We've got an integrator who builds wall-panel cells for house builders, and they want a six-axis arm on a floor track that grips studs, sets them in the wall and nails them. They fit it to one customer's hall at a time and bring the fence, the wall brackets and the controls. Plan on 40 a year. It's a premium machine, but the buyer will still work out the payback.

Payload is 120 kg including the gripper and nailer. I want 2.7 m of reach from the swing axis to the wrist centre, the full turn on that axis, 6 m of travel and 1.8 m/s along the track. Studs are 38 x 89 and 38 x 140, up to 3 m long, placed within 1.5 mm, with two nails through the plate into each end. The track, with whatever carries and feeds the arm along it, gets a strip 1.1 m wide and 10.5 m long on a plain concrete slab, and the lot must stay under 5 t. There's 400 V three-phase and air at 6 bar. The tool face must keep their usual pattern: six M10 on a 145 mm circle, a 10 mm pin, and locating diameters of 50 and 170 mm.

It's a sawdusty hall and they run two shifts. On an emergency stop it mustn't drop a stud or leave the nailer under pressure. If the track or the swing runs away, something meant for the job has to catch it, not the cables. The arm must lift off with an ordinary fork-lift, tines 150 x 50 mm. We have a general machine shop with large mills, grinding, gear cutting and heat treatment, a fabrication hall, and the usual outside suppliers for castings, forgings, extrusions, mouldings, pressings, printed parts, electronics and catalogue drives.

The designer's answer:

## What the arm does to its track

About 2,200 kg travels: carriage, arm, tool and timber. With everything stretched out sideways I estimate 12.5 kN m about the swing axis. The rails are 677 mm apart between centres, so that is a couple of 18.5 kN against 10.8 kN of weight on each rail. One side lifts, so the carriage must hold the rails from below as well.

At 2 m/s the carriage brings ½ × 2,200 × 2² = 4.4 kJ to an end stop. If the motor runs up to its own 4,500 rpm, that is 2.8 m/s and 8.8 kJ. A drive still pushing 10 kN over 250 mm adds 2.5 kJ, which makes 11.3 kJ.

## Main choices

| Question | Chosen | Rejected, and why |
|---|---|---|
| Guiding the carriage | Cam followers on flat hardened rails | Ball rails: a worn carriage runs off the rail's end. My roller blocks come off sideways with the robot on |
| Driving it | Rack and pinion | Ball screw: 1.8 m/s at 40 mm lead needs 2,700 rpm; a 50 mm screw over 6 m whirls below 400 |
| Holding up the arm | Gas balancer beside the lower arm | Drive alone: about 10.7 kN m to hold, against 5.2 rated |
| Wrist motors | On the elbow, with shafts through the forearm | At the wrist: 31.5 kg moved 1.59 m out costs the elbow 490 N m |
| Swing stop | Sliding cartridge in an arc | The same absorber fixed in place takes about 45° from the turn |

## Track and carriage

Each beam is a 100 × 300 × 12 box. The loaded rail carries 29 kN; over the longest foot spacing, 1,345 mm, the beam bends 0.08 mm. Rails and racks lie on welded bars that are milled after welding, because welding moves them. The rails bridge the joint between the two track sections.

Eight followers of 72 mm run above and below the rails, and four of 47 mm run against their sides. Eccentric collars set the play. Scrapers and oiled felt clean the rail at each corner, and a felt pinion greases the drive.

Two hydraulic buffers act at each end. Each takes 5.7 kJ over 250 mm, at a mean force of 23 kN, so 11.4 kJ stands against 11.3 kJ, too close for an estimated mass. Over 150 mm the same force would take 6.8 kJ a pair: enough at 2 m/s, but 3.5 kJ short when the motor runs away.

## Arm lengths and what each axis has left

The shoulder sits 325 mm out, the lower arm is 1,150 mm, and the forearm is 1,590 mm with a 300 mm offset. At the shoulder's 76° limit the reach is 325 + 1,150 sin 76° + √(1,590² + 300²) = 3,059 mm.

There the balancer pushes about 29 kN on a 220 mm lever, or 6.4 kN m. That leaves 4.3 kN m for the shoulder drive.

| Axis | Needs | Gives, rated / peak |
|---|---|---|
| Track | 6.6 kN for 3 m/s² | 4 / 10 kN |
| Swing | 2,700 kg m² (estimate), so 2.9 rad/s² at the peak | 3.1 / 7.8 kN m |
| Shoulder | 4.3 kN m held at full reach; about 5.1 with the lower arm at 45° (estimate) | 28 × 219 × 0.85 = 5.2 / 12 kN m |
| Elbow | about 4 kN m held (estimate) | 28 × 201 × 0.85 = 4.8 / 9.3 kN m |
| Roll, bend | 120 kg at 0.45 m: 530 N m | 880 / 2,200 and 2,000 N m |
| Twist | mass centre up to 0.44 m off axis | 520 / 1,300 N m |

Four large motors and three small ones cover all seven axes. Cycloidal reducers carry the arm's joints on their own angular contact bearings. The wrist shafts pass through the roll and bend joints, so the controller turns the inner ones along with those joints.

## Stopping a swing that has a full turn

A dog under the turret pushes a steel tube between two shoes along an arc channel. At the channel's end the dog can pass and the shoe cannot. The tube folds at 85 kN over 76 mm, taking 6.5 kJ. Full speed at full reach brings ½ × 2,700 × 2.18² = 6.4 kJ. The tube is then changed, for which the turret has to be lifted.

## Gripping and nailing

Each jaw closes with a 40 mm cylinder: 1,056 mm² × 0.6 MPa = 633 N. At the pad's tip that makes some 80 N m, so each lower jaw hangs on a size 20 ball rail, good for about 350 N m, and the cylinder only pulls. The jaws open to 152 mm, enough for a 140 mm stud.

One nailer swings through 70° and feeds 100 mm, so it can place both nails while the jaws hold the stud. Its swing has 0.64 × 25 × 2.5 × 0.8 = 32 N m.

## Making forty a year

| Pieces | Material | Process, and what it asks |
|---|---|---|
| Beams, cross members, seats | S355 | Sawn and welded; seats milled afterwards |
| Carriage and riser | S355 | Flame or laser cut, welded; joint faces milled |
| Guide rails, racks | C45 | Induction hardened; rails ground |
| Base, turret, lower arm, elbow, wrist | Ductile iron | Sand cast: 2° draft, 3 mm left on machined faces |
| Forearm | Aluminium A356 | Sand cast round one core, turned at both ends |
| Spur gears | 16MnCr5 | Hobbed, case-hardened, ground |
| Roll and twist shafts | 42CrMo4 | Drawn stock, hardened, ground |
| Bend shaft | Hardened shaft steel | Bought with its bore honed, too deep for our grinder |
| Tool plates and blocks | 6061-T6 | Laser cut or milled |
| Covers | S235 | Laser cut |
| Camera hood; pinion guard | PETG; PA12 | Printed; no tooling |

Motors, reducers, bevel pairs, followers, buffers, balancer, cylinders, cameras and nailer are bought.

## Cables, air and the emergency stop

The carrier bends to R250 in a trough between the beams. Six connectors on the base feed the arm. The harness rises through the hollow swing reducer, runs inside the lower arm and crosses the elbow in a slack loop.

Five lines loop round the wrist to the tool. They limit roll and twist, so the controller must keep both within the loop.

A stop removes drive torque and closes the brakes. The jaw valves spring to a closed centre, and a dump valve vents the nailer.

## Building and servicing it

1. Level and anchor the track, then fit rails, racks and trays.
2. Run the carriage on, set its rollers, then fit buffer blocks and drive.
3. Dowel on riser and base, then fit the swing stop over the rear base bolts.
4. Add swing reducer, turret, lower arm, balancer and elbow. The balancer is pinned with the arm upright, where it is longest.
5. Build forearm, shafts and wrist base on a bench and bolt them on; then add the wrist motors, the rest of the wrist, harness and tool.

The fork pockets are on the turret. The track's grease cartridge lasts a year.

## Check against the brief

The model that follows doesn't yet have the larger swing stop, the jaw locks or the track's over-travel switches asked for here; all three hold up its release.

| Target | Verdict |
|---|---|
| 120 kg payload | Not shown: by estimate the shoulder must hold 5.1 of its 5.2 kN m, with almost nothing to spare. That load is to be worked out from the parts' real masses, and the balancer made stronger if it comes out higher; the tool takes about 48 kg of the payload |
| 2.7 m reach; full turn | Met: 3.06 m; ±180° |
| 6 m travel, 1.8 m/s | Met: 6.62 m between buffers, 2 m/s; the carrier's upper run, which hangs free over up to 3.7 m, is to be tested |
| Strip 1.1 × 10.5 m | Met: 0.91 × 9.2 m with the carrier's loop at its furthest. The anchors' hold in a plain slab is to be worked out, for which each hall must give the slab's thickness and strength |
| Under 5 t | Met: about 4.0 t, estimated |
| Stud sizes, tool face, 400 V, 6 bar | Met: jaws open to 152 mm; six M10 on 145 mm, a 10 mm pin, 50 and 170 mm; 400 V motors; nailer and jaws at 0.6 MPa |
| 1.5 mm placing; two nails an end | To be tested |
| Emergency stop | Met for the nailer by the dump valve's resting state. Missed for the stud, as trapped air leaks: each jaw cylinder needs a spring-closed rod lock, which adds height and weight to the tool. The lock's size, the air that holds it open and the hoses' way round the taller cylinders are to be worked out. Stopping distance, and how long the trapped air holds a stud, to be tested |
| Track runaway | Not shown, as the mass is estimated and there is little to spare if the motor runs up to its own 4,500 rpm, which is 2.8 m/s: 8.8 + 2.5 = 11.3 of 2 × 5.7 = 11.4 kJ. Unless weighing leaves more room, the buffers must be larger. The rollers' load in that jolt is to be tested |
| Swing runaway | Missed if the drive still pushes: at its peak it adds about 2 kJ, which the tube can't take. Missed too at the motor's own 4,500 rpm, which is 175°/s and ½ × 2,700 × 3.05² = 12.6 kJ before that push. The stop must be enlarged to take both; its size, and the room it needs, are to be worked out. Even with torque off, 125°/s is in doubt: 6.4 of 6.5 kJ, on an estimated inertia; the tube's folding load is to be tested |
| Fork-lift | Met for size: pockets 182 × 84 mm; balance to be tested |
| Sawdust, two shifts | To be tested |
| Payback | Not costed: the price at 40 a year and the studs set per hour are to be worked out |

These weak spots stay open:

- The motors hold rated torque only to 1,500 rpm, so full speed and full rated torque don't come together. The working cycle must be checked against their torque curve.
- The twist axis's cross-shaft bearings have an estimated life of 7,100 h at rated torque, under two years of two shifts if it were always loaded so. The buyer must say what life they expect; if the real cycle gives less, larger bearings are needed, for which the trunnions and the wrist housing must grow.
- The track has no over-travel switch, only buffers. Each end needs one, wired to the integrator's stop circuit.
- Sawn beam ends, trays and riser walls need deburring by hand before paint.

design.py (build123d, millimetres) builds the pieces and their assembly, and ends with product, the parts list, where each made piece names the folder of its shop programs. Its other words: bodies: what moves as one, the first standing still; joins: how the copies of a body hold; joints: a tree, each at 0 in the pose drawn; stops: copies that meet at the end of a range; loops: pins that close a linkage; couples: gears, screws, belts and cables; followers: pushed along until they touch; cables: drawn only; order: each copy with the way it comes from, and how far; show: about six seconds of the product at work; stands: false if it is held, hung or bolted down; mounted: what a wall, door or bench holds; pushed: stays until it is moved on; yearly: how many are made in a year; spec: the ratings, loads, sizes and flows of such a product; drives: what moves each axis; tools: tool points with their payload. Part 1 of 6:

FILE: design.py
"""Six-axis framing arm on a floor track, with a stud gripper and nailer. Millimetres and degrees."""
import functools
import math
from bisect import bisect
from collections import namedtuple
from itertools import accumulate

from build123d import *


# ---- Axes and pose ----
BASE_Z = 820  # floor to the arm's base
L_UP, L_OUT = 650, 325  # base to the shoulder axis
LOWER, U_OFFSET, FORE, FLANGE_X = 1150, 300, 1590, 225
BASE_HEADING = 270  # the base faces along the track
S_ANGLE, L_ANGLE, U_ANGLE, B_ANGLE = -53.5, 60, -30, 90
R_ANGLE = BASE_HEADING + S_ANGLE - 180
S_RANGE, L_RANGE, U_RANGE, OVERRUN = (-180, 180), (-60, 76), (-86, 90), 1  # the hard stops lie that far beyond the controller's limits

# ---- Threads, ISO 261 coarse; clearance holes, ISO 273 medium; cap screws, ISO 4762 ----
PITCH = {3: 0.5, 4: 0.7, 5: 0.8, 6: 1, 8: 1.25, 10: 1.5, 12: 1.75, 16: 2, 20: 2.5}
CLEAR = {3: 3.4, 4: 4.5, 5: 5.5, 6: 6.6, 8: 9, 10: 11, 12: 13.5, 16: 17.5, 20: 22}
HEAD = {3: 5.5, 4: 7, 5: 8.5, 6: 10, 8: 13, 10: 16, 12: 18, 16: 24, 20: 30}
SINK = {4: 7.5, 5: 9.5, 6: 11, 8: 15, 10: 18, 12: 20.5, 16: 25}  # counterbores
STOCK = 3  # left on cast faces that are machined
DRAFT = math.tan(math.radians(2))


# ---- Features that many pieces share ----
UP, DOWN = (Align.CENTER, Align.CENTER, Align.MIN), (Align.CENTER, Align.CENTER, Align.MAX)
CORNER = (Align.MIN, Align.MIN, Align.MIN)
FACING = {"+Z": Rot(), "-Z": Rot(180, 0, 0), "+Y": Rot(-90, 0, 0), "-Y": Rot(90, 0, 0), "+X": Rot(0, 90, 0), "-X": Rot(0, -90, 0)}
Seat = namedtuple("Seat", "name floor d depth mouth", defaults=(0,))  # a machined round: its floor looks along the z of that place; a fit has a lead-in at its mouth
LEAD_IN = 0.8


def on(way, x=0, y=0, z=0):
    """A place on a face that looks that way."""
    return Pos(x, y, z) * FACING[way]


def circle_of(place, diameter, count, first=0):
    return [place * Rot(0, 0, first + 360 * k / count) * Pos(diameter / 2, 0, 0) for k in range(count)]


def grid_of(place, a, b):
    return [place * Pos(i * a / 2, j * b / 2, 0) for i in (-1, 1) for j in (-1, 1)]


def lifted(places, by):
    return [p * Pos(0, 0, by) for p in places]


def drilled(places, d, depth):
    with Locations(*places):
        Cylinder(d / 2, depth, align=DOWN, mode=Mode.SUBTRACT)


def tapped(places, d, depth, through=False):
    """Threads at their major diameter; a blind one has its core drilled three pitches further."""
    drilled(places, d, depth)
    if not through:
        drilled(places, round(d - PITCH[d], 1), depth + 3 * PITCH[d])


def counterbored(places, d, depth, sunk):
    drilled(places, CLEAR[d], depth)
    drilled(places, SINK[d], sunk)


def machined(seats):
    for seat in seats:
        with Locations(seat.floor):
            Cylinder(seat.d / 2, seat.depth, align=UP, mode=Mode.SUBTRACT)
        if seat.mouth:
            with Locations(seat.floor * Pos(0, 0, seat.mouth)):
                Cone(seat.d / 2 - LEAD_IN, seat.d / 2 + LEAD_IN, 2 * LEAD_IN, align=DOWN, mode=Mode.SUBTRACT)


def fit(name, face, d, depth):
    """A bore of that depth in a machined face."""
    return Seat(name, face * Pos(0, 0, -depth), d, depth + 10, depth)


def block(x0, x1, y0, y1, z0, z1, mode=Mode.ADD):
    with Locations((x0, y0, z0)):
        Box(x1 - x0, y1 - y0, z1 - z0, align=CORNER, mode=mode)


def outline(points, plane=Plane.XY):
    """A sketch through corners (u, v) or, where they are rounded, (u, v, radius)."""
    with BuildSketch() as sketch:
        with BuildLine():
            Polyline(*[p[:2] for p in points], close=True)
        make_face()
        for u, v, radius in (p for p in points if len(p) > 2):
            fillet(sketch.vertices().sort_by_distance((u, v, 0))[0], radius)
    return plane * sketch.sketch


def prism(points, plane, thickness, mode=Mode.ADD):
    extrude(outline(points, plane), thickness, dir=plane.z_dir, mode=mode)


def turned(profile, place=Location()):
    """A round solid from its half section, (radius, z) or (radius, z, corner radius)."""
    with BuildPart() as solid:
        revolve(outline(profile, Plane.XZ), Axis.Z)
    return place * solid.part


def ring(inner, outer, z0, z1):
    return [(inner / 2, z0), (outer / 2, z0), (outer / 2, z1), (inner / 2, z1)]


def drum(place, d, below, above, edge=8):
    """A cast boss, drafted both ways from its place, with rounded rims."""
    r = d / 2
    return turned([(0, -below), (r - below * DRAFT, -below, edge), (r, 0), (r - above * DRAFT, above, edge), (0, above)], place)


def pocket(place, d, depth):
    """A drafted recess for casting: its floor at the place."""
    return turned([(0, 0), (d / 2, 0, 5), (d / 2 + depth * DRAFT, depth), (0, depth)], place)


def cast_block(plane, rows):
    """A ruled cast body through rounded rectangles, (height, u0, u1, v0, v1, corner radius)."""
    wires = []
    for height, u0, u1, v0, v1, radius in rows:
        with BuildSketch() as sketch:
            with Locations(((u0 + u1) / 2, (v0 + v1) / 2)):
                RectangleRounded(u1 - u0, v1 - v0, radius)
        wires.append(plane.offset(height) * sketch.wire())
    return Solid.make_loft(wires, ruled=True)


def folded(path, thickness, radius, plane, length):
    """Sheet bent square along path (the outside of its bends, which all turn left), drawn out along the plane's normal."""
    ways = [(Vector(b) - Vector(a)).normalized() for a, b in zip(path, path[1:])]
    inward = [Vector(-w.Y, w.X) * thickness for w in ways]
    shifts = [inward[0], *(a + b for a, b in zip(inward, inward[1:])), inward[-1]]
    inner = [(u + s.X, v + s.Y) for (u, v), s in zip(path, shifts)]
    bent = lambda line, r: [line[0], *((*p, r) for p in line[1:-1]), line[-1]]
    prism(bent(path, radius + thickness) + bent(inner, radius)[::-1], plane, length)


def spur_teeth(module, teeth, backlash=0.12):
    """An involute gear's section, 20 degrees, with a tooth on +x."""
    pitch = module * teeth / 2
    base, tip, root = pitch * math.cos(math.radians(20)), pitch + module, pitch - 1.25 * module
    roll = lambda r: math.tan(a := math.acos(min(1, base / r))) - a
    half = lambda r: (math.pi * module / 2 - backlash) / (2 * pitch) + roll(pitch) - roll(r)
    point = lambda r, a: Vector(r * math.cos(a), r * math.sin(a))
    fillet_r = (0.21 + 4.4 / teeth) * module  # as the hob leaves it
    foot, step, edges = root + fillet_r, 2 * math.pi / teeth, []
    start, heel = max(base, foot), half(foot) + fillet_r / root
    radii = [start + (tip - start) * f for f in (0, 0.12, 0.35, 0.65, 1)]
    for a in (k * step for k in range(teeth)):
        edges += [Edge.make_spline([point(r, a + side * half(r)) for r in radii]) for side in (-1, 1)]
        edges.append(Edge.make_three_point_arc(point(tip, a - half(tip)), point(tip, a), point(tip, a + half(tip))))
        edges.append(Edge.make_three_point_arc(point(root, a + heel), point(root, a + step / 2), point(root, a + step - heel)))
        edges += [Edge.make_three_point_arc(point(foot, a + side * half(foot)), point(root + 0.3 * fillet_r, a + side * (heel - 0.7 * fillet_r / root)), point(root, a + side * heel)) for side in (-1, 1)]
        if base > foot:
            edges += [Edge.make_line(point(foot, a + side * half(foot)), point(base, a + side * half(foot))) for side in (-1, 1)]
    return Face(Wire(edges))


def section(x, y0, y1, z0, z1, n, mid, slope):
    """The outline across X at x: y0 to y1 wide at height mid, z0 to z1 high. n: 2 an ellipse, 6 nearly square. Both halves lean in from mid by slope, the draft."""
    y, half, edges = (y0 + y1) / 2, (y1 - y0) / 2, []
    for high, power in zip((z1 - mid, z0 - mid), n):
        lean = min(slope * abs(high), 0.6 * half)
        turns = [k * math.pi / 400 for k in range(401)]
        rise = [abs(math.sin(t)) ** (2 / power) if 0 < k < 400 else 0 for k, t in enumerate(turns)]
        fine = [Vector(x, y + (half - lean * r) * math.copysign(abs(math.cos(t)) ** (2 / power), math.cos(t)), mid + high * r) for t, r in zip(turns, rise)]
        run = [0, *accumulate((b - a).length for a, b in zip(fine, fine[1:]))]
        spots = [(bisect(run, s := run[-1] * k / 12) - 1, s) for k in range(1, 12)]
        points = [fine[0], *(fine[i] + (fine[i + 1] - fine[i]) * ((s - run[i]) / (run[i + 1] - run[i])) for i, s in spots), fine[-1]]
        ways = [Vector(0, -lean, way * high).normalized() * (run[-1] / 12) for way in (1, -1)]
        edges.append(Edge.make_spline(points, ways, parameters=list(range(13)), scale=False))
    return Wire(edges)


def domed(row, depth):
    """Rows that close the last one over that depth."""
    x, y0, y1, z0, z1, n, mid = row
    y = (y0 + y1) / 2
    return [(x - depth * (1 - math.sqrt(1 - f * f)), y + (y0 - y) * f, y + (y1 - y) * f, mid + (z0 - mid) * f, mid + (z1 - mid) * f, n, mid) for f in (1, 0.99, 0.97, 0.93, 0.87, 0.8, 0.7, 0.6, 0.5, 0.4, 0.3, 0.2, 0.12)]


def even(rows):
    """Rows at even steps, on curves that pass through the given ones and never overshoot them."""
    flat = [(*r[:5], *(r[5] if isinstance(r[5], tuple) else (r[5], r[5])), r[6]) for r in rows]
    steps = [math.hypot(b[0] - a[0], max(abs(v - u) for u, v in zip(a[1:5], b[1:5]))) for a, b in zip(flat, flat[1:])]
    rates = [[(v - u) / h for u, v in zip(a, b)] for a, b, h in zip(flat, flat[1:], steps)]
    slopes = [rates[0], *([2 * p * q / (p + q) if p * q > 0 else 0 for p, q in zip(a, b)] for a, b in zip(rates, rates[1:])), rates[-1]]
    out, count = [], 20
    for i in range(count):
        s, k = i * sum(steps) / (count - 1), 0
        while k < len(steps) - 1 and s > steps[k]:
            s, k = s - steps[k], k + 1
        t, h = s / steps[k], steps[k]
        r = [(1 + 2 * t) * (1 - t) ** 2 * a + t * (1 - t) ** 2 * h * p + t * t * (3 - 2 * t) * b + t * t * (t - 1) * h * q for a, b, p, q in zip(flat[k], flat[k + 1], slopes[k], slopes[k + 1])]
        out.append((*r[:5], (r[5], r[6]), r[7]))
    return out


def body(rows, at, wall=0):
    """A smooth cast solid along X through rows (x, y0, y1, z0, z1, n, mid), or with wall the room inside it."""
    slope = lambda k, i: (rows[min(k + 1, len(rows) - 1)][i] - rows[max(k - 1, 0)][i]) / (rows[min(k + 1, len(rows) - 1)][0] - rows[max(k - 1, 0)][0])
    laid = [(r[0], *(r[i] + wall * math.hypot(1, slope(k, i)) * (1 if i % 2 else -1) for i in range(1, 5)), *r[5:]) for k, r in enumerate(rows)]
    return Solid.make_loft([at * section(*r, DRAFT) for r in even(laid)])


def blend(casting, radius):
    """A fillet where the latest solid meets the rest."""
    fillet(casting.edges(Select.NEW), radius)


# ---- Standard parts ----
Key = namedtuple("Key", "width height length sunk room")  # sunk in the shaft, room in the hub
KEY, KEY_8, KEY_12 = Key(5, 5, 10, 3, 2.3), Key(8, 7, 25, 4, 3.3), Key(12, 8, 32, 5, 3.3)  # DIN 6885-1
LOW_KEY = Key(8, 5, 18, 3.1, 2)  # DIN 6885-3: the largest that the walls of the forearm's tubes take; their hubs are shrunk on
SQUARES = {15: 12, 20: 17, 30: 27}
FLATS = {d: across - 0.05 for d, across in SQUARES.items()}  # as the made shafts are ground; the round corners centre the bevel, and its screw clamps it
END_WASHERS = {5: (5.5, 18, 2), 6: (6.4, 17, 3), 8: (9, 28, 3), 10: (11, 34, 3)}  # ISO 7094; M6: DIN 7349
END_SCREWS, END_THREADS = {15: 6, 20: 8}, {5: 11.5, 6: 14.5, 8: 19, 10: 25}  # by the shaft; and how deep they are tapped
HARD_WASHER, SPACER_RING = (10.5, 20, 2), (15.1, 21, 2)  # ISO 7089, DIN 988
TIGHT, SNUG = 0.01, 0.015  # a shaft's seat is k5, so much over size; a bearing's housing N7, so much under
SLIP = 0.025  # the bore of a hub that a screw holds is so much over size
BEARINGS = {"6005": (25, 47, 12), "6009": (45, 75, 16), "6302": (15, 42, 13), "6306": (30, 72, 19), "6910": (50, 72, 12)}
NEEDLES = {"HK1516": (15, 21, 16), "HK3020": (30, 37, 20)}  # sealed on both sides, greased for life


@functools.cache
def make_screw(standard, d, length):
    with BuildPart() as screw:
        shank = [(0, -length), (d / 2 - 0.6, -length), (d / 2, 0.6 - length)]
        if standard == "ISO4762":
            add(turned([*shank, (d / 2, 0), (HEAD[d] / 2, 0), (HEAD[d] / 2, 0.9 * d), (HEAD[d] / 2 - 0.1 * d, d), (0, d)]))
            top = d
        elif standard == "ISO7380":
            add(turned([*shank, (d / 2, 0), (0.875 * d, 0), (0.875 * d, 0.1 * d), (0.65 * d, 0.4 * d), (0.36 * d, 0.55 * d), (0, 0.55 * d)]))
            top = 0.55 * d
        elif standard == "ISO4026":
            add(turned([*shank, (d / 2, 0), (0, 0)]))
            top = 0
        elif standard == "ISO10642":
            add(turned([*shank, (d / 2, -0.62 * d), (1.12 * d, 0), (0, 0)]))
            top = 0
        else:
            add(turned([*shank, (d / 2, 0), (0, 0)]))
            extrude(hexagon(1.5 * d), 0.625 * d)
        if standard != "ISO4017":
            extrude(Pos(0, 0, top) * hexagon({"ISO4762": 0.8, "ISO4026": 0.5}.get(standard, 0.58) * d), -0.45 * d, mode=Mode.SUBTRACT)
    return screw.part


def hexagon(across):
    with BuildSketch() as sketch:
        RegularPolygon(across / 2, 6, major_radius=False)
    return sketch.sketch


def slot(length, width):
    with BuildSketch() as sketch:
        SlotOverall(length, width)
    return sketch.sketch


def countersunk(places, d, depth):
    drilled(places, CLEAR[d], depth)
    with Locations(*places):
        Cone(d / 2, 1.12 * d, 0.62 * d, align=DOWN, mode=Mode.SUBTRACT)


def key_at(place, d, z, key):
    """Where a key lies on a shaft of diameter d: the floor of its seat."""
    return place * on("+X", d / 2 - key.sunk, 0, z)


def key_outline(key):
    return slot(key.length + 0.2, key.width - 0.02)  # P9


def key_seat(d, z, key):
    extrude(key_at(Location(), d, z, key) * key_outline(key), 2 * key.sunk, mode=Mode.SUBTRACT)


def keyed_bore(d, z0, z1, key):
    drilled([Pos(0, 0, z1)], d, z1 - z0)
    block(0, d / 2 + key.room, -key.width / 2, key.width / 2, z0, z1, Mode.SUBTRACT)


def squared(d, z0, z1):
    """Four flats on a shaft of diameter d."""
    with Locations(*circle_of(Pos(0, 0, z0), FLATS[d], 4)):
        Box(d, d, z1 - z0, align=(Align.MIN, Align.CENTER, Align.MIN), mode=Mode.SUBTRACT)


Grub = namedtuple("Grub", "d length z")  # a set screw, square to the key


def grub_place(bore, grub):
    return on("+Y", 0, bore / 2 + grub.length, grub.z)


def grub_hole(bore, grub):
    drilled([grub_place(bore, grub) * Pos(0, 0, 5)], grub.d, 5 + grub.length + bore / 4)


def fitted_key(d, z0, z1, key):
    """The key that a bought shaft comes with."""
    block(d / 2 - 2, d / 2 + key.height - key.sunk, -key.width / 2, key.width / 2, z0, z1)


def make_key(size):
    with BuildPart() as key:
        extrude(slot(size.length, size.width), size.height)
    return key.part


def spigot(d):
    """The radius of a pilot that slides into a milled bore of d."""
    return round(d / 2 - 0.03 - d / 5000, 2)


def make_ring(inner, outer, height):
    with BuildPart() as piece:
        add(turned(ring(inner, outer, 0, height)))
    return piece.part


def make_nut(d, across, height):
    with BuildPart() as nut:
        extrude(hexagon(across), height)
        drilled([Pos(0, 0, height)], d, height)
    return nut.part


def make_shaft_seal(shaft, housing, width):
    """Its lip looks toward +z."""
    lip, outer = shaft / 2, housing / 2
    with BuildPart() as seal:
        add(turned([(lip + 1, 0), (outer + 0.1, 0), (outer + 0.1, width), (outer - 1.5, width), (outer - 1.5, 2), (lip + 3, 2), (lip + 2.5, width - 1.5), (lip + 0.5, width - 1.5), (lip - 0.5, width - 3)]))
    return seal.part


BUMPER_D, BUMPER_L, BUMPER_STUD = 50, 20, 14


def make_bumper():
    with BuildPart() as bumper:
        add(turned([(0, -BUMPER_STUD), (5, -BUMPER_STUD), (5, 0), (BUMPER_D / 2, 0), (BUMPER_D / 2, BUMPER_L, 4), (0, BUMPER_L)]))
    return bumper.part


def make_inner_ring(size):
    bore, outer, width = BEARINGS[size]
    return make_ring(bore, bore + 0.32 * (outer - bore), width)


def make_outer_ring(size):
    """The outer ring with its balls and shields."""
    bore, outer, width = BEARINGS[size]
    race, land = bore / 2 + 0.16 * (outer - bore) + 0.05, outer / 2 - 0.15 * (outer - bore)
    with BuildPart() as piece:
        add(turned([(race, 0.5), (land, 0.5), (land, 0), (outer / 2, 0), (outer / 2, width), (land, width), (land, width - 0.5), (race, width - 0.5)]))
    return piece.part


def make_floating_ring(size, side):
    """A ring of a floating bearing: its balls, which run in the inner ring's groove, carry the outer ring along."""
    bore, outer, width = BEARINGS[size]
    plain, play, mode = (make_inner_ring, 0.05, Mode.SUBTRACT) if side == "inner" else (make_outer_ring, 0, Mode.ADD)
    with BuildPart() as piece:
        add(plain(size))
        with Locations((0, 0, width / 2)):
            Torus((bore + outer) / 4, 0.15 * (outer - bore) + play, mode=mode)
    return piece.part


def make_needle_bearing(size):
    bore, outer, width = NEEDLES[size]
    return make_ring(bore + 0.04, outer + 0.02, width)


CORD, GROOVE_W, GROOVE_H = 2, 2.7, 1.5  # O-rings: squeezed by 25%, in a groove that they fill to 78%


def o_ring_bore(pilot):
    return round(pilot + 3)


def groove(face, bore):
    """For an O-ring of that bore, sunk in a face."""
    add(turned(ring(bore + CORD - GROOVE_W, bore + CORD + GROOVE_W, -GROOVE_H, 0), face), mode=Mode.SUBTRACT)


def make_o_ring(bore):
    with BuildPart() as seal:
        Torus((bore + CORD) / 2, CORD / 2)
    return seal.part


def make_grease_plug():
    with BuildPart() as plug:
        Cylinder(5, 8, align=DOWN)
        extrude(hexagon(5), -4, mode=Mode.SUBTRACT)
    return plug.part


def make_earth_lug():
    with BuildPart() as lug:
        Cylinder(7.5, 1, align=UP)
        block(0, 14, -3, 3, 0, 1)
        add(turned(ring(0, 6.6, 13, 27), on("+X", z=3.3)))
        drilled([Pos(0, 0, 1)], 8.4, 1)
    return lug.part


EARTH_WIRE = on("+X", 27, 0, 3.3)
HARNESS_D, CLAMP_W, CLAMP_FOOT, SADDLE_H = 62, 16, 4, 17  # the liners that grip the strands are left out
COLLAR_SCREWS, SADDLE_SCREWS = ([Pos(0, y, 0) for y in (-half, half)] for half in (55, 45))


def make_harness_collar():
    """Holds the harness where it comes up through a face."""
    with BuildPart() as collar:
        Cylinder(43, CLAMP_W + 4, align=UP)
        prism([(-9, -64, 4), (9, -64, 4), (9, 64, 4), (-9, 64, 4)], Plane.XY, CLAMP_FOOT)
        drilled([Pos(0, 0, CLAMP_W + 4)], HARNESS_D, CLAMP_W)
        drilled([Pos(0, 0, 4)], 81, 4)
        drilled(lifted(COLLAR_SCREWS, CLAMP_FOOT), CLEAR[6], CLAMP_FOOT)
    return collar.part


def make_harness_saddle():
    """Holds the harness, in two rows, where it runs along a face."""
    with BuildPart() as saddle:
        block(-CLAMP_W / 2, CLAMP_W / 2, -52, 52, 0, CLAMP_FOOT)
        prism([(-35, 0), (35, 0), (35, 2 * SADDLE_H, 8), (-35, 2 * SADDLE_H, 8)], Plane.YZ.offset(-CLAMP_W / 2), CLAMP_W)
        prism([(y, SADDLE_H + z, 4) for y, z in ((-30, -13), (30, -13), (30, 13), (-30, 13))], Plane.YZ.offset(-CLAMP_W / 2), CLAMP_W, Mode.SUBTRACT)
        drilled(lifted(SADDLE_SCREWS, CLAMP_FOOT), CLEAR[4], CLAMP_FOOT)
    return saddle.part


def make_board_spacer():
    with BuildPart() as spacer:
        extrude(hexagon(5.5), SPACER)
        drilled([Pos(0, 0, SPACER)], 3, 7)
        Cylinder(1.5, 5, align=DOWN)
    return spacer.part


SPACER, BOARD = 10, 1.6

Motor = namedtuple("Motor", "side pilot circle screw shaft reach stator brake length")
LARGE = Motor(180, 114.3, 200, 12, 28, 60, 135, 182, 225)
SMALL = Motor(130, 110, 145, 8, 22, 75, 150, 200, 245)
MOTOR_FLANGE, INPUT_SCREW = 20, on("-Z", z=-LARGE.reach - 10)
SMALL_SHOULDER = 10  # of the small motor's shaft, under its flange


def motor_screws(place, motor):
    return circle_of(place, motor.circle, 4, 45)


def octagon(across, corner):
    half = across / 2
    return [(i * u, i * v) for i in (1, -1) for u, v in ((half, corner - half), (half, half - corner), (half - corner, half), (corner - half, half))]


def make_motor_stator(m):
    with BuildPart() as stator:
        prism(octagon(m.side, 0.06 * m.side), Plane.XY, MOTOR_FLANGE)
        prism(octagon(m.side - 6, 0.28 * m.side), Plane.XY, m.stator)
        Cylinder(spigot(m.pilot), 4, align=DOWN)
        for turn in range(4):  # cooling flutes
            for side in (-0.12, 0, 0.12):
                with Locations(Rot(0, 0, 90 * turn) * Pos(m.side / 2 - 3, side * m.side, MOTOR_FLANGE + 10)):
                    Box(6, 0.05 * m.side, m.stator - MOTOR_FLANGE - 22, align=UP, mode=Mode.SUBTRACT)
        drilled(motor_screws(Pos(0, 0, MOTOR_FLANGE), m), CLEAR[m.screw], MOTOR_FLANGE)
        groove(on("-Z"), o_ring_bore(m.pilot))
        drilled([Pos(0, 0, m.stator)], m.shaft + 0.1, m.stator + 4)
        drilled([Pos(0, 0, m.stator - 12)], 0.55 * m.side + 1, m.stator - 32)
    return stator.part


def make_motor_rotor(m):
    with BuildPart() as rotor:
        r, stack, disc = m.shaft / 2, 0.275 * m.side, m.stator + 14
        add(turned([(0, -m.reach), (r - 1, -m.reach), (r, 1 - m.reach), (r, 20.1), (stack, 20.1), (stack, m.stator - 12.1), (r, m.stator - 12.1), (r, disc), (0.3 * m.side, disc),
                    (0.3 * m.side, disc + 8), (r, disc + 8), (r, m.brake), (5, m.brake), (5, m.brake + 14), (22, m.brake + 14), (22, m.brake + 16), (0, m.brake + 16)]))
        fitted_key(m.shaft, 2 - m.reach, -20, KEY_8)
        if m is SMALL:
            add(turned(ring(0, 28, -SMALL_SHOULDER, -5)))
        tapped([on("-Z", z=-m.reach)], 8, 20)
    return rotor.part


def motor_plugs(m):
    """Where the power and encoder cables leave: sideways on the large motors, backward on the small."""
    if m is LARGE:
        return [on("+X", m.side / 2 + 48, 0, m.stator + 23), on("+X", m.side / 2 + 5, 0, m.brake + 22)]
    return [Pos(0.35 * m.side, 0, m.brake + 60), Pos(0, 0, m.length + 20)]


def screw_heads(places, d):
    """The heads of the socket screws that hold a bought unit together."""
    for place in places:
        add(turned([(0, -1), (0.85 * d, -1), (0.85 * d, d), (0, d)], place))
        extrude(place * Pos(0, 0, d / 2) * hexagon(0.8 * d), d, mode=Mode.SUBTRACT)


def make_motor_brake(m):
    with BuildPart() as brake:
        prism(octagon(m.side - 12, 0.26 * m.side), Plane.XY.offset(m.stator), m.brake - m.stator)
        add(turned([(0, 0), (11, 0), (11, -12), (16, -14), (16, -38), (13, -40), (13, -62), (0, -62)], motor_plugs(m)[0]))
        if m is LARGE:  # the plug's terminal box
            prism([(y, m.stator + 23 + z, r) for y, z, r in rectangle(30, 21, 5)], Plane.YZ, m.side / 2 + 8)
        screw_heads(circle_of(Pos(0, 0, m.brake), 0.75 * m.side, 4, 45), m.screw / 2)
        drilled([Pos(0, 0, m.brake)], m.shaft + 1, m.brake - m.stator)
        drilled([Pos(0, 0, m.stator + 22.3)], 0.6 * m.side + 4, 8.6)
    return brake.part


def make_motor_encoder(m):
    with BuildPart() as encoder:
        r = 0.3 * m.side if m is LARGE else 28
        add(turned([(0, m.brake), (r, m.brake), (r, m.length, 8), (0, m.length)]))
        add(turned([(0, 0), (7, 0), (7, -6), (11, -8), (11, -44), (0, -44)], motor_plugs(m)[1]))
        drilled([Pos(0, 0, m.brake + 18)], 47, 18)
        if m is LARGE:  # the seat of its rating plate
            prism(rectangle(30, 18, 4), Plane.XY.offset(m.length - 1), 1, Mode.SUBTRACT)
    return encoder.part


Reducer = namedtuple("Reducer", "pilot sunk flange thick top height face core race bore o_ring case_circle case_count case_screw out_circle out_screw out_angles pin_angles", defaults=((),))
S_REDUCER = Reducer(390, 30, 450, 38, 85, 110, 340, 330, 364, 111, 262, 420, 16, 12, 295, 16, [a for a in range(5, 360, 20) if not 180 < a < 250])
L_REDUCER = Reducer(280, 22, 328, 30, 72, 83, 250, 228, 256, 45, 80, 305, 12, 12, 200, 16, range(15, 360, 30))
U_REDUCER = Reducer(255, 20, 298, 26, 68, 80, 220, 204, 232, 45, 80, 277, 12, 12, 175, 16, range(15, 360, 30))
R_REDUCER = Reducer(172, 20, 216, 38, 55, 75, 178, 128, 152, 59, 95, 196, 12, 8, 160, 8, [a + half for half in (0, 180) for a in (-15, 15, *(52.5 + 15 * k for k in range(6)))], (0, 180))  # its screws stand where a driver passes the wrist's head
B_REDUCER = Reducer(140, 22, 180, 20, 42, 50, 128, 122, 134, 21, 120, 162, 8, 8, 110, 8, [90 + 22.5 * k for k in range(16) if k % 8], (90, 270))
T_REDUCER = B_REDUCER._replace(o_ring=50, out_circle=96, out_screw=10, out_angles=[22.5 + a for a in range(0, 360, 45)], pin_angles=(0, 180))
# The wrist's carriers have two dowels of their screws' size. By friction alone the screws hold 4600 N m at R and 2770 at B, against peaks of 2200 and 2000
CARRIER_PIN_L, FLANGE_PIN_L = 20, 24
RACE_W, SEAL_W, COLLAR_Z = 14, 7, 24
B_SPIGOT = 92


def case_screws(place, r):
    return circle_of(place, r.case_circle, r.case_count, 180 / r.case_count)


def output_screws(place, r):
    return [place * Rot(0, 0, a) * Pos(r.out_circle / 2, 0, 0) for a in r.out_angles]


def output_pins(place, r):
    return [place * Rot(0, 0, a) * Pos(r.out_circle / 2, 0, 0) for a in r.pin_angles]


def output_depth(r):
    return 1.75 * r.out_screw


def race_places(place, r):
    return lifted([place], 4 - r.sunk) + lifted([place], r.top - SEAL_W - 1 - RACE_W)


def make_reducer_case(r):
    pilot, race, pins, front = spigot(r.pilot), r.race / 2, (r.core + r.race) / 4, r.top - SEAL_W - 1 - RACE_W
    with BuildPart() as case:
        add(turned([(race, -r.sunk), (pilot - 1, -r.sunk), (pilot, 1 - r.sunk), (pilot, 0), (r.flange / 2, 0), (r.flange / 2, r.thick - 1), (r.flange / 2 - 1, r.thick), (pilot, r.thick), (pilot, r.top - 1),
                    (pilot - 1, r.top), (race, r.top), (race, front), (pins, front), (pins, 4 - r.sunk + RACE_W), (race, 4 - r.sunk + RACE_W)]))
        drilled(case_screws(Pos(0, 0, r.thick), r), CLEAR[r.case_screw], r.thick)
        groove(on("-Z"), o_ring_bore(r.pilot))
    return case.part


def make_reducer_carrier(r):
    bore, core, lip, face = r.bore / 2, r.core / 2 - 0.03, (r.core + r.race) / 4 - 1, spigot(r.face)
    with BuildPart() as carrier:
        add(turned([(bore, -r.sunk), (lip, -r.sunk), (lip, 3.95 - r.sunk), (core, 3.95 - r.sunk), (core, r.top - SEAL_W - 0.95), (lip, r.top - SEAL_W - 0.95), (lip, r.top + 1), (face, r.top + 1), (face, r.height - 1),
                    (face - 1, r.height), (bore, r.height), (bore, COLLAR_Z + 4.1), (bore + 4, COLLAR_Z + 4.1), (bore + 4, COLLAR_Z - 0.1), (bore, COLLAR_Z - 0.1)]))
        groove(Pos(0, 0, r.height), r.o_ring)
        if r is B_REDUCER:  # bolted through from behind
            add(turned(ring(B_SPIGOT - 12, 2 * spigot(B_SPIGOT), r.height, r.height + 4)))
            drilled(output_screws(Pos(0, 0, r.height), r), CLEAR[r.out_screw], r.height + r.sunk)
        else:
            tapped(output_screws(Pos(0, 0, r.height), r), r.out_screw, output_depth(r))
        if r.pin_angles:
            drilled(output_pins(Pos(0, 0, r.height), r), r.out_screw, (FLANGE_PIN_L if r is T_REDUCER else CARRIER_PIN_L) / 2)
    return carrier.part


def make_reducer_bearing(r):
    """One of the angular contact pair."""
    inner, outer, step = r.core / 2, r.race / 2, (r.race - r.core) / 6
    with BuildPart() as bearing:
        add(turned([(inner, 0), (inner + step, 0), (inner + step, 2), (outer - step, 2), (outer - step, 0), (outer, 0), (outer, RACE_W), (outer - step, RACE_W), (outer - step, RACE_W - 2),
                    (inner + step, RACE_W - 2), (inner + step, RACE_W), (inner, RACE_W)]))
    return bearing.part


def make_reducer_seal(r):
    lip, outer = (r.core + r.race) / 4 - 1, r.race / 2
    with BuildPart() as seal:
        add(turned([(lip - 0.12 * (outer - lip), r.top - 4), (lip + 1.5, r.top - SEAL_W + 1), (lip + 1.5, r.top - 2), (outer - 1, r.top - 2), (outer - 1, r.top - SEAL_W), (outer, r.top - SEAL_W), (outer, r.top), (lip + 0.8, r.top)]))
    return seal.part


def input_shaft(r, z0, z1):
    add(turned(ring(0, r.bore - 0.1, z0, z1)))
    add(turned(ring(0, r.bore + 7, COLLAR_Z, COLLAR_Z + 4)))


def make_motor_input(length):
    """A reducer's input gear, which is screwed to the end of a large motor's shaft: in the motor's frame."""
    with BuildPart() as gear:
        add(turned(ring(0, 44.5, -length, -8)))
        keyed_bore(LARGE.shaft + SLIP, -LARGE.reach, -8, KEY_8)
        counterbored([on("-Z", z=-length)], 8, length - LARGE.reach, length + INPUT_SCREW.position.Z)
    return gear.part


# ---- Spiral bevel pairs, bought matched; the teeth are drawn to the pitch cone, simplified ----
Bevel = namedtuple("Bevel", "teeth radius mate bore hub toe back grub", defaults=(None,))  # mate: the other wheel's pitch radius; toe, back: its two faces, from the apex
END_GAP = 0.5  # a shaft ends so far inside its bevel, so that the end screw draws the bevel against the shaft's shoulder


def make_bevel(bevel):
    """The apex is the origin."""
    teeth, radius, mate, bore, hub, toe, back, grub = bevel
    depth = 3.4 * radius / teeth
    with BuildPart() as gear:
        add(turned([(0, toe), (toe / mate * radius - 0.2, toe), (radius - 0.2, mate), (radius - 4, mate + 4), (hub / 2, mate + 4), (hub / 2, back), (0, back)]))
        inward, width = Vector(-mate, 0, radius).normalized(), math.pi * radius / teeth
        gap = lambda f: Wire.make_polygon([(Vector(radius, side * w * width, mate) + inward * h) * f for side, w, h in ((-1, 0.7, -0.5), (1, 0.7, -0.5), (1, 0.25, depth), (-1, 0.25, depth))])
        with PolarLocations(0, teeth):
            add(Solid.make_loft([gap(0.6), gap(1.1)], ruled=True), mode=Mode.SUBTRACT)
        with BuildSketch():
            Circle((bore + SLIP) / 2)
            Rectangle(SQUARES[bore] + SLIP, SQUARES[bore] + SLIP, mode=Mode.INTERSECT)
        extrude(amount=back, mode=Mode.SUBTRACT)
        if grub:  # on a tube: the inner shaft's thrust bearing lies in its mouth
            grub_hole(SQUARES[bore], grub)
            drilled([on("-Z", z=toe)], bore + SLIP, 5)
    return gear.part


# ---- Spur gears ----
Gear = namedtuple("Gear", "module teeth bore width key over hub grub cap", defaults=(None, None, None))  # over: the bore's, negative where it is shrunk on; hub: its diameter, and the length over all
Cap = namedtuple("Cap", "bore lip recess", defaults=(None,))  # a wheel on a tube: its lip stops on the tube's end, and it grips only beyond the needle bearing in there; recess: across and deep
CAP_GRIP, CAP_RELIEF = 22, 0.2
BACKLASH = 0.06  # of the module


def gear_bore(g):
    return g.bore + g.over


def gear_length(g):
    return g.hub[1] if g.hub else g.width


def gear_mouth(g):
    """The start of the bore's half section, at z = 0."""
    r = gear_bore(g) / 2
    if not g.cap:
        return [(r + 0.5, 0), (r, 0.5)]
    hole, (across, deep) = g.cap.bore / 2, g.cap.recess or (g.cap.bore, 0)
    return [(across / 2, 0), *[(across / 2, deep), (hole, deep)] * bool(deep), (hole, g.cap.lip), (r, g.cap.lip)]


def spur_gear(g):
    r, length, lip = gear_bore(g) / 2, gear_length(g), g.cap.lip if g.cap else 0
    with BuildPart() as gear:
        extrude(spur_teeth(g.module, g.teeth, BACKLASH * g.module), g.width, dir=(0, 0, 1))
        if g.hub:
            Cylinder(g.hub[0] / 2, length, align=UP)
        if g.grub:
            grub_hole(g.bore, g.grub)
        if g.cap:
            drilled([Pos(0, 0, length - CAP_GRIP)], g.bore + CAP_RELIEF, length - CAP_GRIP - lip)
        add(turned([(0, 0), *gear_mouth(g), (r, length - 0.5), (r + 0.5, length), (0, length)]), mode=Mode.SUBTRACT)
        block(0, r + g.key.room, -g.key.width / 2, g.key.width / 2, 0, length, Mode.SUBTRACT)
    return gear.part


def meshed(wheel, pinion, toward):
    """The turn of a pinion that lies in that direction from its wheel, from that direction, so that their teeth mesh."""
    return 180 + 180 / pinion.teeth + toward * wheel.teeth / pinion.teeth


def centres(a, b):
    return a.module * (a.teeth + b.teeth) / 2


# ======== Track: the near side of a section is drawn, the far side is the same turned about z ========
TRACK_PINION, FELT_PINION = Gear(4, 24, 32, 36, None, 0), Gear(4, 17, 12, 32, None, 0.2)
RACK_PITCH, RACK_TEETH, RACK_W, RACK_H = TRACK_PINION.module * math.pi, 85, 40, 28
RACK_L = RACK_TEETH * RACK_PITCH
SECTION = 4 * RACK_L
JOINT_Y = -460
SECTION_YS = (JOINT_Y - SECTION / 2, JOINT_Y + SECTION / 2)
BEAM_X, BEAM_W, BEAM_H, BEAM_WALL, BEAM_R, BEAM_TOP = 320, 100, 300, 12, 14, 350
BEAM_END, INNER_X, CAP_T = SECTION / 2 - 10, BEAM_X - BEAM_W, 5
RAIL_W, RAIL_H, RAIL_Z = 25, 70, 330
# Rails and racks lie on welded bars, two to a beam, whose faces and shoulders are milled after welding; the rails bridge their gaps and the sections' joint
RAIL_X, LEDGE_W, LEDGE_H, RAIL_SEAT_TOP, RAIL_SUNK = BEAM_X + 6, 3, 12, 362, 11
RAIL_L, RAIL_SCREWS, SEAT_END, SEAT_PLACES = 2 * SECTION / 7, 12, SECTION / 4 - 10, [Pos(0, way * SECTION / 4, 0) for way in (-1, 1)]
RAIL_HOLES, RAIL_SEAT_HOLES = ([on("-X", -RAIL_X, (k - (count - 1) / 2) * RAIL_L / RAIL_SCREWS, RAIL_Z) for k in range(count)] for count in (RAIL_SCREWS, 7 * RAIL_SCREWS // 4))
DOG_HOLES = [on("-X", -BEAM_X, y, z) for y in range(-1910, 1911, 612) for z in (97, 157)]
RACK_X, SEAT_W, SEAT_H, RACK_Z, SHOULDER_H = 5 - INNER_X, 20, 36, BEAM_TOP - RACK_H, 14
RACK_SCREW_X, RACK_PITCH_X = RACK_X + SEAT_W / 2, RACK_X + RACK_W - TRACK_PINION.module
RACK_HOLES = [Pos(RACK_SCREW_X - RACK_PITCH_X, (k + 0.5) * RACK_L / 5, RACK_H) for k in range(5)]
RACKS = [Pos(RACK_PITCH_X, JOINT_Y + k * RACK_L, RACK_Z) for k in range(-4, 4)]
FOOT_YS = (-4550, -3750, -2925, -1690, -660, -280, 1000, 2275, 3620)
FOOT_W, FOOT_OUT, FOOT_H, FOOT_T, FOOT_Z, ANCHOR_OUT = 168, 135, 118, 12, 45, 82
PAD_T, SLEEVE_D, SLEEVE_TOP, SLEEVE_HEX, LOCK_NUT_H = 10, 36, 92, 12, 18
TRAY_YS, TRAY_HOLE_YS, TRAY_L, TRAY_W, TRAY_H, TRAY_T = (80, 1764, 3448), (-740, 250), 1680, 380, 115, 3  # they carry the carrier's lower run to the end of the travel
CROSS_YS, CROSS_W, CROSS_H, CROSS_TOP = (-4550, -2925, -1690, *(y + hole for y in TRAY_YS for hole in TRAY_HOLE_YS)), 100, 160, 222
CROSS_WALL, CROSS_R = 8, 12
TRAY_SCREW_X, CHAIN_SCREW_X = 168, 60
TRAY_SLOT, TRAY_SLOT_PITCH, TRAY_SLOT_Z = (30, 10), 100, 73
TRAY_HOLES, TRAY_CHAIN_HOLES = ([Pos(side * x, y, TRAY_T) for side in (-1, 1) for y in TRAY_HOLE_YS] for x in (TRAY_SCREW_X, CHAIN_SCREW_X))
SPLICE_HOLES = [(y, z) for y in (-60, 60) for z in (110, 230)]
SPLICE_SCREWS = [on("+X", 10 - INNER_X, y, z) for y, z in SPLICE_HOLES]
# Beyond the controller's limits a pair of hydraulic buffers on the carriage meets a pair of blocks. At the motor's own 4500 rpm, 2.8 m/s, 2200 kg bring 8.8 kJ and the drive pushes 2.5 kJ more: a mean of 23 kN a buffer
BUFFER_X, BUFFER_Z, BUFFER_D, BUFFER_BODY, BUFFER_STROKE, BUFFER_L, BUFFER_STUD = 270, 381, 45, 360, 250, 630, 30
BUFFER_BACK, BUFFER_H, BUFFER_SUNK, BUFFER_HOLES = 293, 50, 17, (40, 85, 130, 175)  # the block's face from the track's end; its screws behind that face
BUFFER_SCREWS = [Pos(0, y, BUFFER_H - BUFFER_SUNK) for y in BUFFER_HOLES]
TRACK_EARTH = Pos(TRAY_SCREW_X, CROSS_YS[0], CROSS_TOP) * Rot(0, 0, -90)
# The chain bends to R250 on its pin line. Its runs lie 520 apart, which leaves 20 for its camber; CHAIN_R is the outside of that loop
CHAIN_Y0, CHAIN_BEND_Y, CHAIN_END_Y, CHAIN_R, CHAIN_H, CHAIN_W, CHAIN_PITCH = -700, 2665, 935, 300, 80, 280, 90
CHAIN_Z = CROSS_TOP + TRAY_T
CHAIN_TOP_Z = CHAIN_Z + 2 * CHAIN_R - CHAIN_H
CHAIN_START_HOLES = [Pos(x, CROSS_YS[3], CHAIN_Z + 8) for x in (-CHAIN_SCREW_X, CHAIN_SCREW_X)]
SIDES = (Rot(), Rot(0, 0, 180))
RAILS = [Pos(0, JOINT_Y + k * RAIL_L, 0) * side for side in SIDES for k in range(-3, 4)]
FOOT = Pos(-BEAM_X, 0, FOOT_Z) * Rot(0, 0, 180)
ANCHORS = [Pos(0, y, 0) * side * FOOT * Pos(ANCHOR_OUT, 0, -FOOT_Z) for y in FOOT_YS for side in SIDES]
BUFFER_BLOCKS = [Pos(x, JOINT_Y + way * (SECTION - BUFFER_BACK), BEAM_TOP) * Rot(0, 0, 90 - 90 * way) for way in (1, -1) for x in (-BUFFER_X, BUFFER_X)]


def beam_section(wall=0):
    x0, z0, r = wall - BEAM_X, BEAM_TOP - BEAM_H + wall, BEAM_R - wall
    x1, z1 = -INNER_X - wall, BEAM_TOP - wall
    return [(x0, z0, r), (x1, z0, r), (x1, z1, r), (x0, z1, r)]


def make_track_beam():
    with BuildPart() as beam:
        prism(beam_section(), Plane.XZ.offset(-BEAM_END), 2 * BEAM_END)
        prism(beam_section(BEAM_WALL), Plane.XZ.offset(-BEAM_END), 2 * BEAM_END, Mode.SUBTRACT)
        tapped(lifted([seat * hole for seat in SEAT_PLACES for hole in RAIL_SEAT_HOLES], BEAM_X - RAIL_X), 10, BEAM_WALL, through=True)
        tapped(DOG_HOLES, 8, BEAM_WALL, through=True)
        for end in (-1, 1):
            tapped([Pos(-BUFFER_X, end * (SECTION / 2 - BUFFER_BACK + y), BEAM_TOP) for y in BUFFER_HOLES], 16, BEAM_WALL, through=True)
            tapped([on("+X", -INNER_X, end * (SECTION / 2 - y), z) for y, z in SPLICE_HOLES if y > 0], 12, BEAM_WALL, through=True)
    return beam.part


def make_beam_cap():
    with BuildPart() as cap:
        prism([(x, z, 8) for x, z, _ in beam_section(5)], Plane.XZ, CAP_T)
    return cap.part


def make_rack_seat():
    """Both beams have one, so that the drive can go on either side."""
    with BuildPart() as seat:
        block(-INNER_X, RACK_X + SEAT_W, -SEAT_END, SEAT_END, RACK_Z - SEAT_H, RACK_Z)
        block(-INNER_X, RACK_X, -SEAT_END, SEAT_END, RACK_Z, RACK_Z + SHOULDER_H)
        tapped([Pos(RACK_SCREW_X, (k + 0.5) * RACK_L / 5, RACK_Z) for k in range(-5, 5)], 8, 20)
    return seat.part


def make_rail_seat():
    """Backs the rail over its height, and carries it on a ledge."""
    ledge = RAIL_Z - RAIL_H / 2
    with BuildPart() as seat:
        block(-RAIL_X, -BEAM_X, -SEAT_END, SEAT_END, ledge, RAIL_SEAT_TOP)
        block(-RAIL_X - LEDGE_W, -BEAM_X, -SEAT_END, SEAT_END, ledge - LEDGE_H, ledge)
        drilled(RAIL_SEAT_HOLES, CLEAR[10], RAIL_X - BEAM_X)
    return seat.part


def make_guide_rail():
    with BuildPart() as rail:
        block(-RAIL_X - RAIL_W, -RAIL_X, -RAIL_L / 2, RAIL_L / 2, RAIL_Z - RAIL_H / 2, RAIL_Z + RAIL_H / 2)
        counterbored(lifted(RAIL_HOLES, RAIL_W), 10, RAIL_W, RAIL_SUNK)
    return rail.part


def make_rack():
    module, flank = TRACK_PINION.module, math.tan(math.radians(20))
    top, root = RACK_PITCH / 4 + module * flank, RACK_PITCH / 4 - 1.25 * module * flank
    with BuildPart() as rack:
        teeth = [(x, (k + 0.5) * RACK_PITCH + y) for k in range(RACK_TEETH) for x, y in ((module, -top), (-1.25 * module, -root), (-1.25 * module, root), (module, top))]
        prism([(module - RACK_W, 0), (module, 0), *teeth, (module, RACK_L), (module - RACK_W, RACK_L)], Plane.XY, RACK_H)
        drilled(RACK_HOLES, CLEAR[8], RACK_H)
    return rack.part


def make_cross_member():
    with BuildPart() as member:
        for wall, mode in ((0, Mode.ADD), (CROSS_WALL, Mode.SUBTRACT)):
            y, z0, z1, r = CROSS_W / 2 - wall, CROSS_TOP - CROSS_H + wall, CROSS_TOP - wall, CROSS_R - wall
            prism([(-y, z0, r), (y, z0, r), (y, z1, r), (-y, z1, r)], Plane.YZ.offset(-INNER_X), 2 * INNER_X, mode)
        tapped([Pos(side * x, 0, CROSS_TOP) for x in (TRAY_SCREW_X, CHAIN_SCREW_X) for side in (-1, 1)], 8, CROSS_WALL, through=True)
    return member.part


def make_foot():
    with BuildPart() as foot:
        folded([(-FOOT_W / 2, FOOT_H), (-FOOT_W / 2, 0), (FOOT_W / 2, 0), (FOOT_W / 2, FOOT_H)], FOOT_T, 21, Plane.YZ, FOOT_OUT)
        prism([(14, FOOT_H), (FOOT_OUT, FOOT_H), (FOOT_OUT, 38)], Plane.XZ.offset(-FOOT_W), 2 * FOOT_W, Mode.SUBTRACT)
        drilled([Pos(ANCHOR_OUT, 0, FOOT_T)], SLEEVE_D, FOOT_T)  # M36 x 2
    return foot.part


def make_floor_pad():
    return make_ring(CLEAR[20], 60, PAD_T)


def make_levelling_sleeve():
    """Its lock nut draws the thread tight in the foot."""
    with BuildPart() as sleeve:
        add(turned(ring(CLEAR[20], SLEEVE_D, PAD_T, SLEEVE_TOP - SLEEVE_HEX)))
        extrude(Pos(0, 0, SLEEVE_TOP - SLEEVE_HEX) * hexagon(27), SLEEVE_HEX)
        drilled([Pos(0, 0, SLEEVE_TOP)], CLEAR[20], SLEEVE_HEX)
    return sleeve.part


def make_anchor():
    """With its washer, nut and lock nut."""
    with BuildPart() as anchor:
        add(turned([(0, 0), (10, 0), (10, SLEEVE_TOP), (20, SLEEVE_TOP), (20, SLEEVE_TOP + 4), (10, SLEEVE_TOP + 4), (10, 160), (8, 162), (0, 162)]))
        for z, turn in ((SLEEVE_TOP + 4, 0), (SLEEVE_TOP + 24, 25)):
            extrude(Pos(0, 0, z) * Rot(0, 0, turn) * hexagon(30), 20)
    return anchor.part


def make_splice_plate():
    with BuildPart() as plate:
        prism([(-90, 80, 8), (90, 80, 8), (90, 260, 8), (-90, 260, 8)], Plane.YZ.offset(-INNER_X), 10)
        drilled(SPLICE_SCREWS, CLEAR[12], 10)
    return plate.part


def make_chain_tray():
    with BuildPart() as tray:
        folded([(-TRAY_W / 2, CHAIN_H), (-TRAY_W / 2, 0), (TRAY_W / 2, 0), (TRAY_W / 2, TRAY_H)], TRAY_T, 3, Plane.XZ.offset(-TRAY_L / 2), TRAY_L)
        drilled(TRAY_HOLES + TRAY_CHAIN_HOLES, CLEAR[8], TRAY_T)
        with BuildSketch(Plane.YZ.offset(TRAY_W / 2)):  # a row of slots along the tall wall
            with Locations((0, TRAY_SLOT_Z)), GridLocations(TRAY_SLOT_PITCH, 0, TRAY_L // TRAY_SLOT_PITCH + 1, 1):
                SlotOverall(*TRAY_SLOT)
        extrude(amount=-TRAY_T, mode=Mode.SUBTRACT)
    return tray.part


def make_buffer_block():
    with BuildPart() as stop:
        block(-30, 30, 0, 200, 0, BUFFER_H)
        counterbored(lifted(BUFFER_SCREWS, BUFFER_SUNK), 16, BUFFER_H, BUFFER_SUNK)
    return stop.part


def make_buffer():
    """Run out, as it stands until a crash."""
    r, head = BUFFER_D / 2, BUFFER_BODY + BUFFER_STROKE
    with BuildPart() as buffer:
        add(turned([(0, -BUFFER_STUD), (12, -BUFFER_STUD), (12, 0), (r, 0), (r, BUFFER_BODY, 2), (9, BUFFER_BODY), (9, head), (18, head), (18, BUFFER_L, 3), (0, BUFFER_L)]))
    return buffer.part


def make_carrier_fixed_run():
    """The cable carrier's links are drawn as two rigid runs, of which the moving one passes outside this."""
    with BuildPart() as run:
        for x in (-CHAIN_W / 2, CHAIN_W / 2 - 12):
            block(x, x + 12, CHAIN_Y0, CHAIN_BEND_Y, CHAIN_Z, CHAIN_Z + CHAIN_H)
        block(-CHAIN_W / 2, CHAIN_W / 2, CHAIN_Y0, CHAIN_Y0 + 70, CHAIN_Z, CHAIN_Z + 8)
        with Locations(*[(0, y, CHAIN_Z + z) for y in range(CHAIN_Y0 + 2 * CHAIN_PITCH, CHAIN_BEND_Y, CHAIN_PITCH) for z in (4, CHAIN_H - 4)]):
            Box(CHAIN_W - 24, 30, 8)
        drilled(CHAIN_START_HOLES, CLEAR[8], 8)
    return run.part

def make_carrier_moving_run():
    middle, half, outer, inner = CHAIN_Z + CHAIN_R, CHAIN_W / 2 + 1, CHAIN_R - 0.5, CHAIN_R - CHAIN_H
    with BuildPart() as run:
        for x in (-half - 12, half):
            with BuildSketch(Plane.YZ.offset(x)):
                with Locations((CHAIN_BEND_Y, middle)):
                    Circle(outer)
                    Circle(inner, mode=Mode.SUBTRACT)
                    Rectangle(CHAIN_R, 2 * CHAIN_R, align=(Align.MAX, Align.CENTER), mode=Mode.SUBTRACT)
                with Locations((CHAIN_END_Y, CHAIN_TOP_Z)):
                    Rectangle(CHAIN_BEND_Y - CHAIN_END_Y, outer - inner, align=CORNER[:2])
            extrude(amount=12)
        block(-half, half, CHAIN_END_Y, CHAIN_END_Y + 70, CHAIN_TOP_Z, CHAIN_TOP_Z + 8)
        links = [Pos(0, y, middle) for y in range(CHAIN_BEND_Y, CHAIN_END_Y + 100, -CHAIN_PITCH)] + [Pos(0, CHAIN_BEND_Y, middle) * Rot(-a, 0, 0) for a in range(18, 127, 18)]
        with Locations(*[link * Pos(0, 0, r) for link in links for r in (inner + 6, outer - 6)]):
            Box(2 * half, 30, 8)
        with Locations(*[link * Pos(x, 0, (inner + outer) / 2) for link in links[::2] for x in (-half / 3, half / 3)]):  # separators
            Box(5, 24, outer - inner - 16)
        drilled(lifted(CHAIN_END_HOLES, 8), CLEAR[8], 8)
    return run.part


# ======== Carriage and riser ========
CAR_X, CAR_Y0, CAR_Y1, CAR_Z, CAR_T, TONGUE_X, TONGUE_Y = 440, -450, 560, 450, 30, 270, 1000
CAR_TOP, CAR_MID = CAR_Z + CAR_T, (CAR_Y0 + CAR_Y1) / 2
CAR_SIDES = [Pos(0, CAR_MID, 0) * side for side in SIDES]
LIP_L, LIP_W, LIP_H = 560, 40, 45
LIPS = [Pos(0, CAR_MID, CAR_Z) * Rot(0, 0, a) * Pos(0, -out, 0) for a, out in zip((0, 90, 180, 270), (CAR_MID - CAR_Y0, CAR_X - 4) * 2)]
BLOCK_X, SIDE_BLOCK_X, BLOCK_W, SIDE_BLOCK_W = RAIL_X + RAIL_W + 10, RAIL_X + RAIL_W + 4, 60, 85
ROLLER_BLOCK_L, ROLLER_BLOCK_Z, SIDE_BLOCK_L, SIDE_BLOCK_Z = 90, 215, 70, 235
ROLLER_BLOCKS = [side * Pos(-BLOCK_X, y, 0) for side in CAR_SIDES for y in (-345, 345)]
SIDE_BLOCKS = [side * Pos(-SIDE_BLOCK_X, y, 0) for side in CAR_SIDES for y in (-440, 440)]
BLOCK_SCREWS = [Pos(-SIDE_BLOCK_W / 2, y, CAR_Z) for y in (-20, 20)]
ROLLER_BLOCK_SCREWS = [on("-Z", -28, y, ROLLER_BLOCK_Z) for y in (-35, 35)]  # from below, so that a block comes off sideways with the robot on
# Cam followers NUKRE72 and NUKRE47: a collar, turned from the nut's side, sets the play by 1 each way; it is drawn concentric
Follower = namedtuple("Follower", "d width face stud length collar collar_length seat nut")
MAIN_FOLLOWER, SIDE_FOLLOWER = Follower(72, 29, 44, 24, 50, 28, 22, 36, (36, 12)), Follower(47, 24, 31, 20, 40, 24, 18, 26, (30, 10))
NUT_ROOM, RELIEF = 52, 14
ROLLERS = [on("+X", 0, 0, RAIL_Z + way * (RAIL_H + MAIN_FOLLOWER.d) / 2) for way in (1, -1)]
SIDE_ROLLER = Pos(SIDE_BLOCK_X - RAIL_X - RAIL_W - SIDE_FOLLOWER.d / 2, 0, RAIL_Z - RAIL_H / 2)  # it runs below the rail's screws
SIDE_SLOT, SIDE_SLOTS = 50, [(SIDE_BLOCK_Z, SIDE_ROLLER.position.Z - SIDE_FOLLOWER.seat), (SIDE_ROLLER.position.Z, RAIL_Z + RAIL_H / 2)]  # room for its nut, and to lift it out
SIDE_SCREW_SUNK, SIDE_SLOT_R = 17, 10  # the web behind the roller is 35 thick: 62 MPa under the 15.6 kN of the S and track peaks together
# A wiper on the outer face of each side block scrapes and oils the rail's three running faces; the same unit fits either end
WIPER_T, WIPER_FELT_T, WIPER_GAP, WIPER_BITE, WIPER_HOLES = 10, 6, 0.5, 0.3, [(-30, 400), (-67, RAIL_Z)]
WIPER_FACES = [on("-Y", y=-SIDE_BLOCK_L / 2), on("+Y", y=SIDE_BLOCK_L / 2)]
WIPER_SCREWS = [[Pos(x, 0, z) * face for x, z in WIPER_HOLES] for face in WIPER_FACES]
DRIVE = Pos(RACK_PITCH_X + TRACK_PINION.module * TRACK_PINION.teeth / 2, JOINT_Y + 95.5 * RACK_PITCH, CAR_TOP)
GEARBOX, GEARBOX_FOOT, GEARBOX_AXIS, GEARBOX_RATIO, PINION_Z = 180, 16, 105, 8, RACK_Z - 4
# The gearbox's long neck carries its output bearing 50 over the mesh, so that the 60 shaft bears 25 MPa at the peak.
# The pinion is centred and dowelled on the output flange, where six M10 hold 960 N m against 480
OUTPUT_D, OUTPUT_FLANGE_D, OUTPUT_FLANGE_T, GEARBOX_NECK_D, PINION_RECESS_D, PINION_RECESS_H = 60, 80, 22, 110, 75, 7
PINION = Pos(0, 0, PINION_Z - CAR_TOP)
OUTPUT_FACE = PINION * on("-Z", z=TRACK_PINION.width)
PINION_HOLES = circle_of(Location(), 56, 8)
PINION_PINS, PINION_SCREWS = PINION_HOLES[::4], [hole for k, hole in enumerate(PINION_HOLES) if k % 4]
PINION_BORE = [(PINION_RECESS_D / 2, 0), (PINION_RECESS_D / 2, PINION_RECESS_H), (TRACK_PINION.bore / 2, PINION_RECESS_H), (TRACK_PINION.bore / 2, TRACK_PINION.width - 0.5), (TRACK_PINION.bore / 2 + 0.5, TRACK_PINION.width)]
# A felt pinion takes grease from a cartridge on the carriage to the drive pinion, and so to the rack
FELT_X, FELT_Z, FELT_STUD = centres(TRACK_PINION, FELT_PINION), PINION_Z + 2 - CAR_Z, 12
FELT_AXLE, FELT_PORT = Pos(FELT_X, 0, -CAR_T), on("-Y", 0, -24, -36)
LUBRICATOR, LUBRICATOR_NOSE = DRIVE * Pos(FELT_X, -160, 0), CAR_T + 6
GEARBOX_SCREWS = grid_of(Location(), GEARBOX - 40, GEARBOX + 26)
TRACK_MOTOR = on("+X", GEARBOX / 2 + 16, 0, GEARBOX_AXIS) * Rot(0, 0, 180)
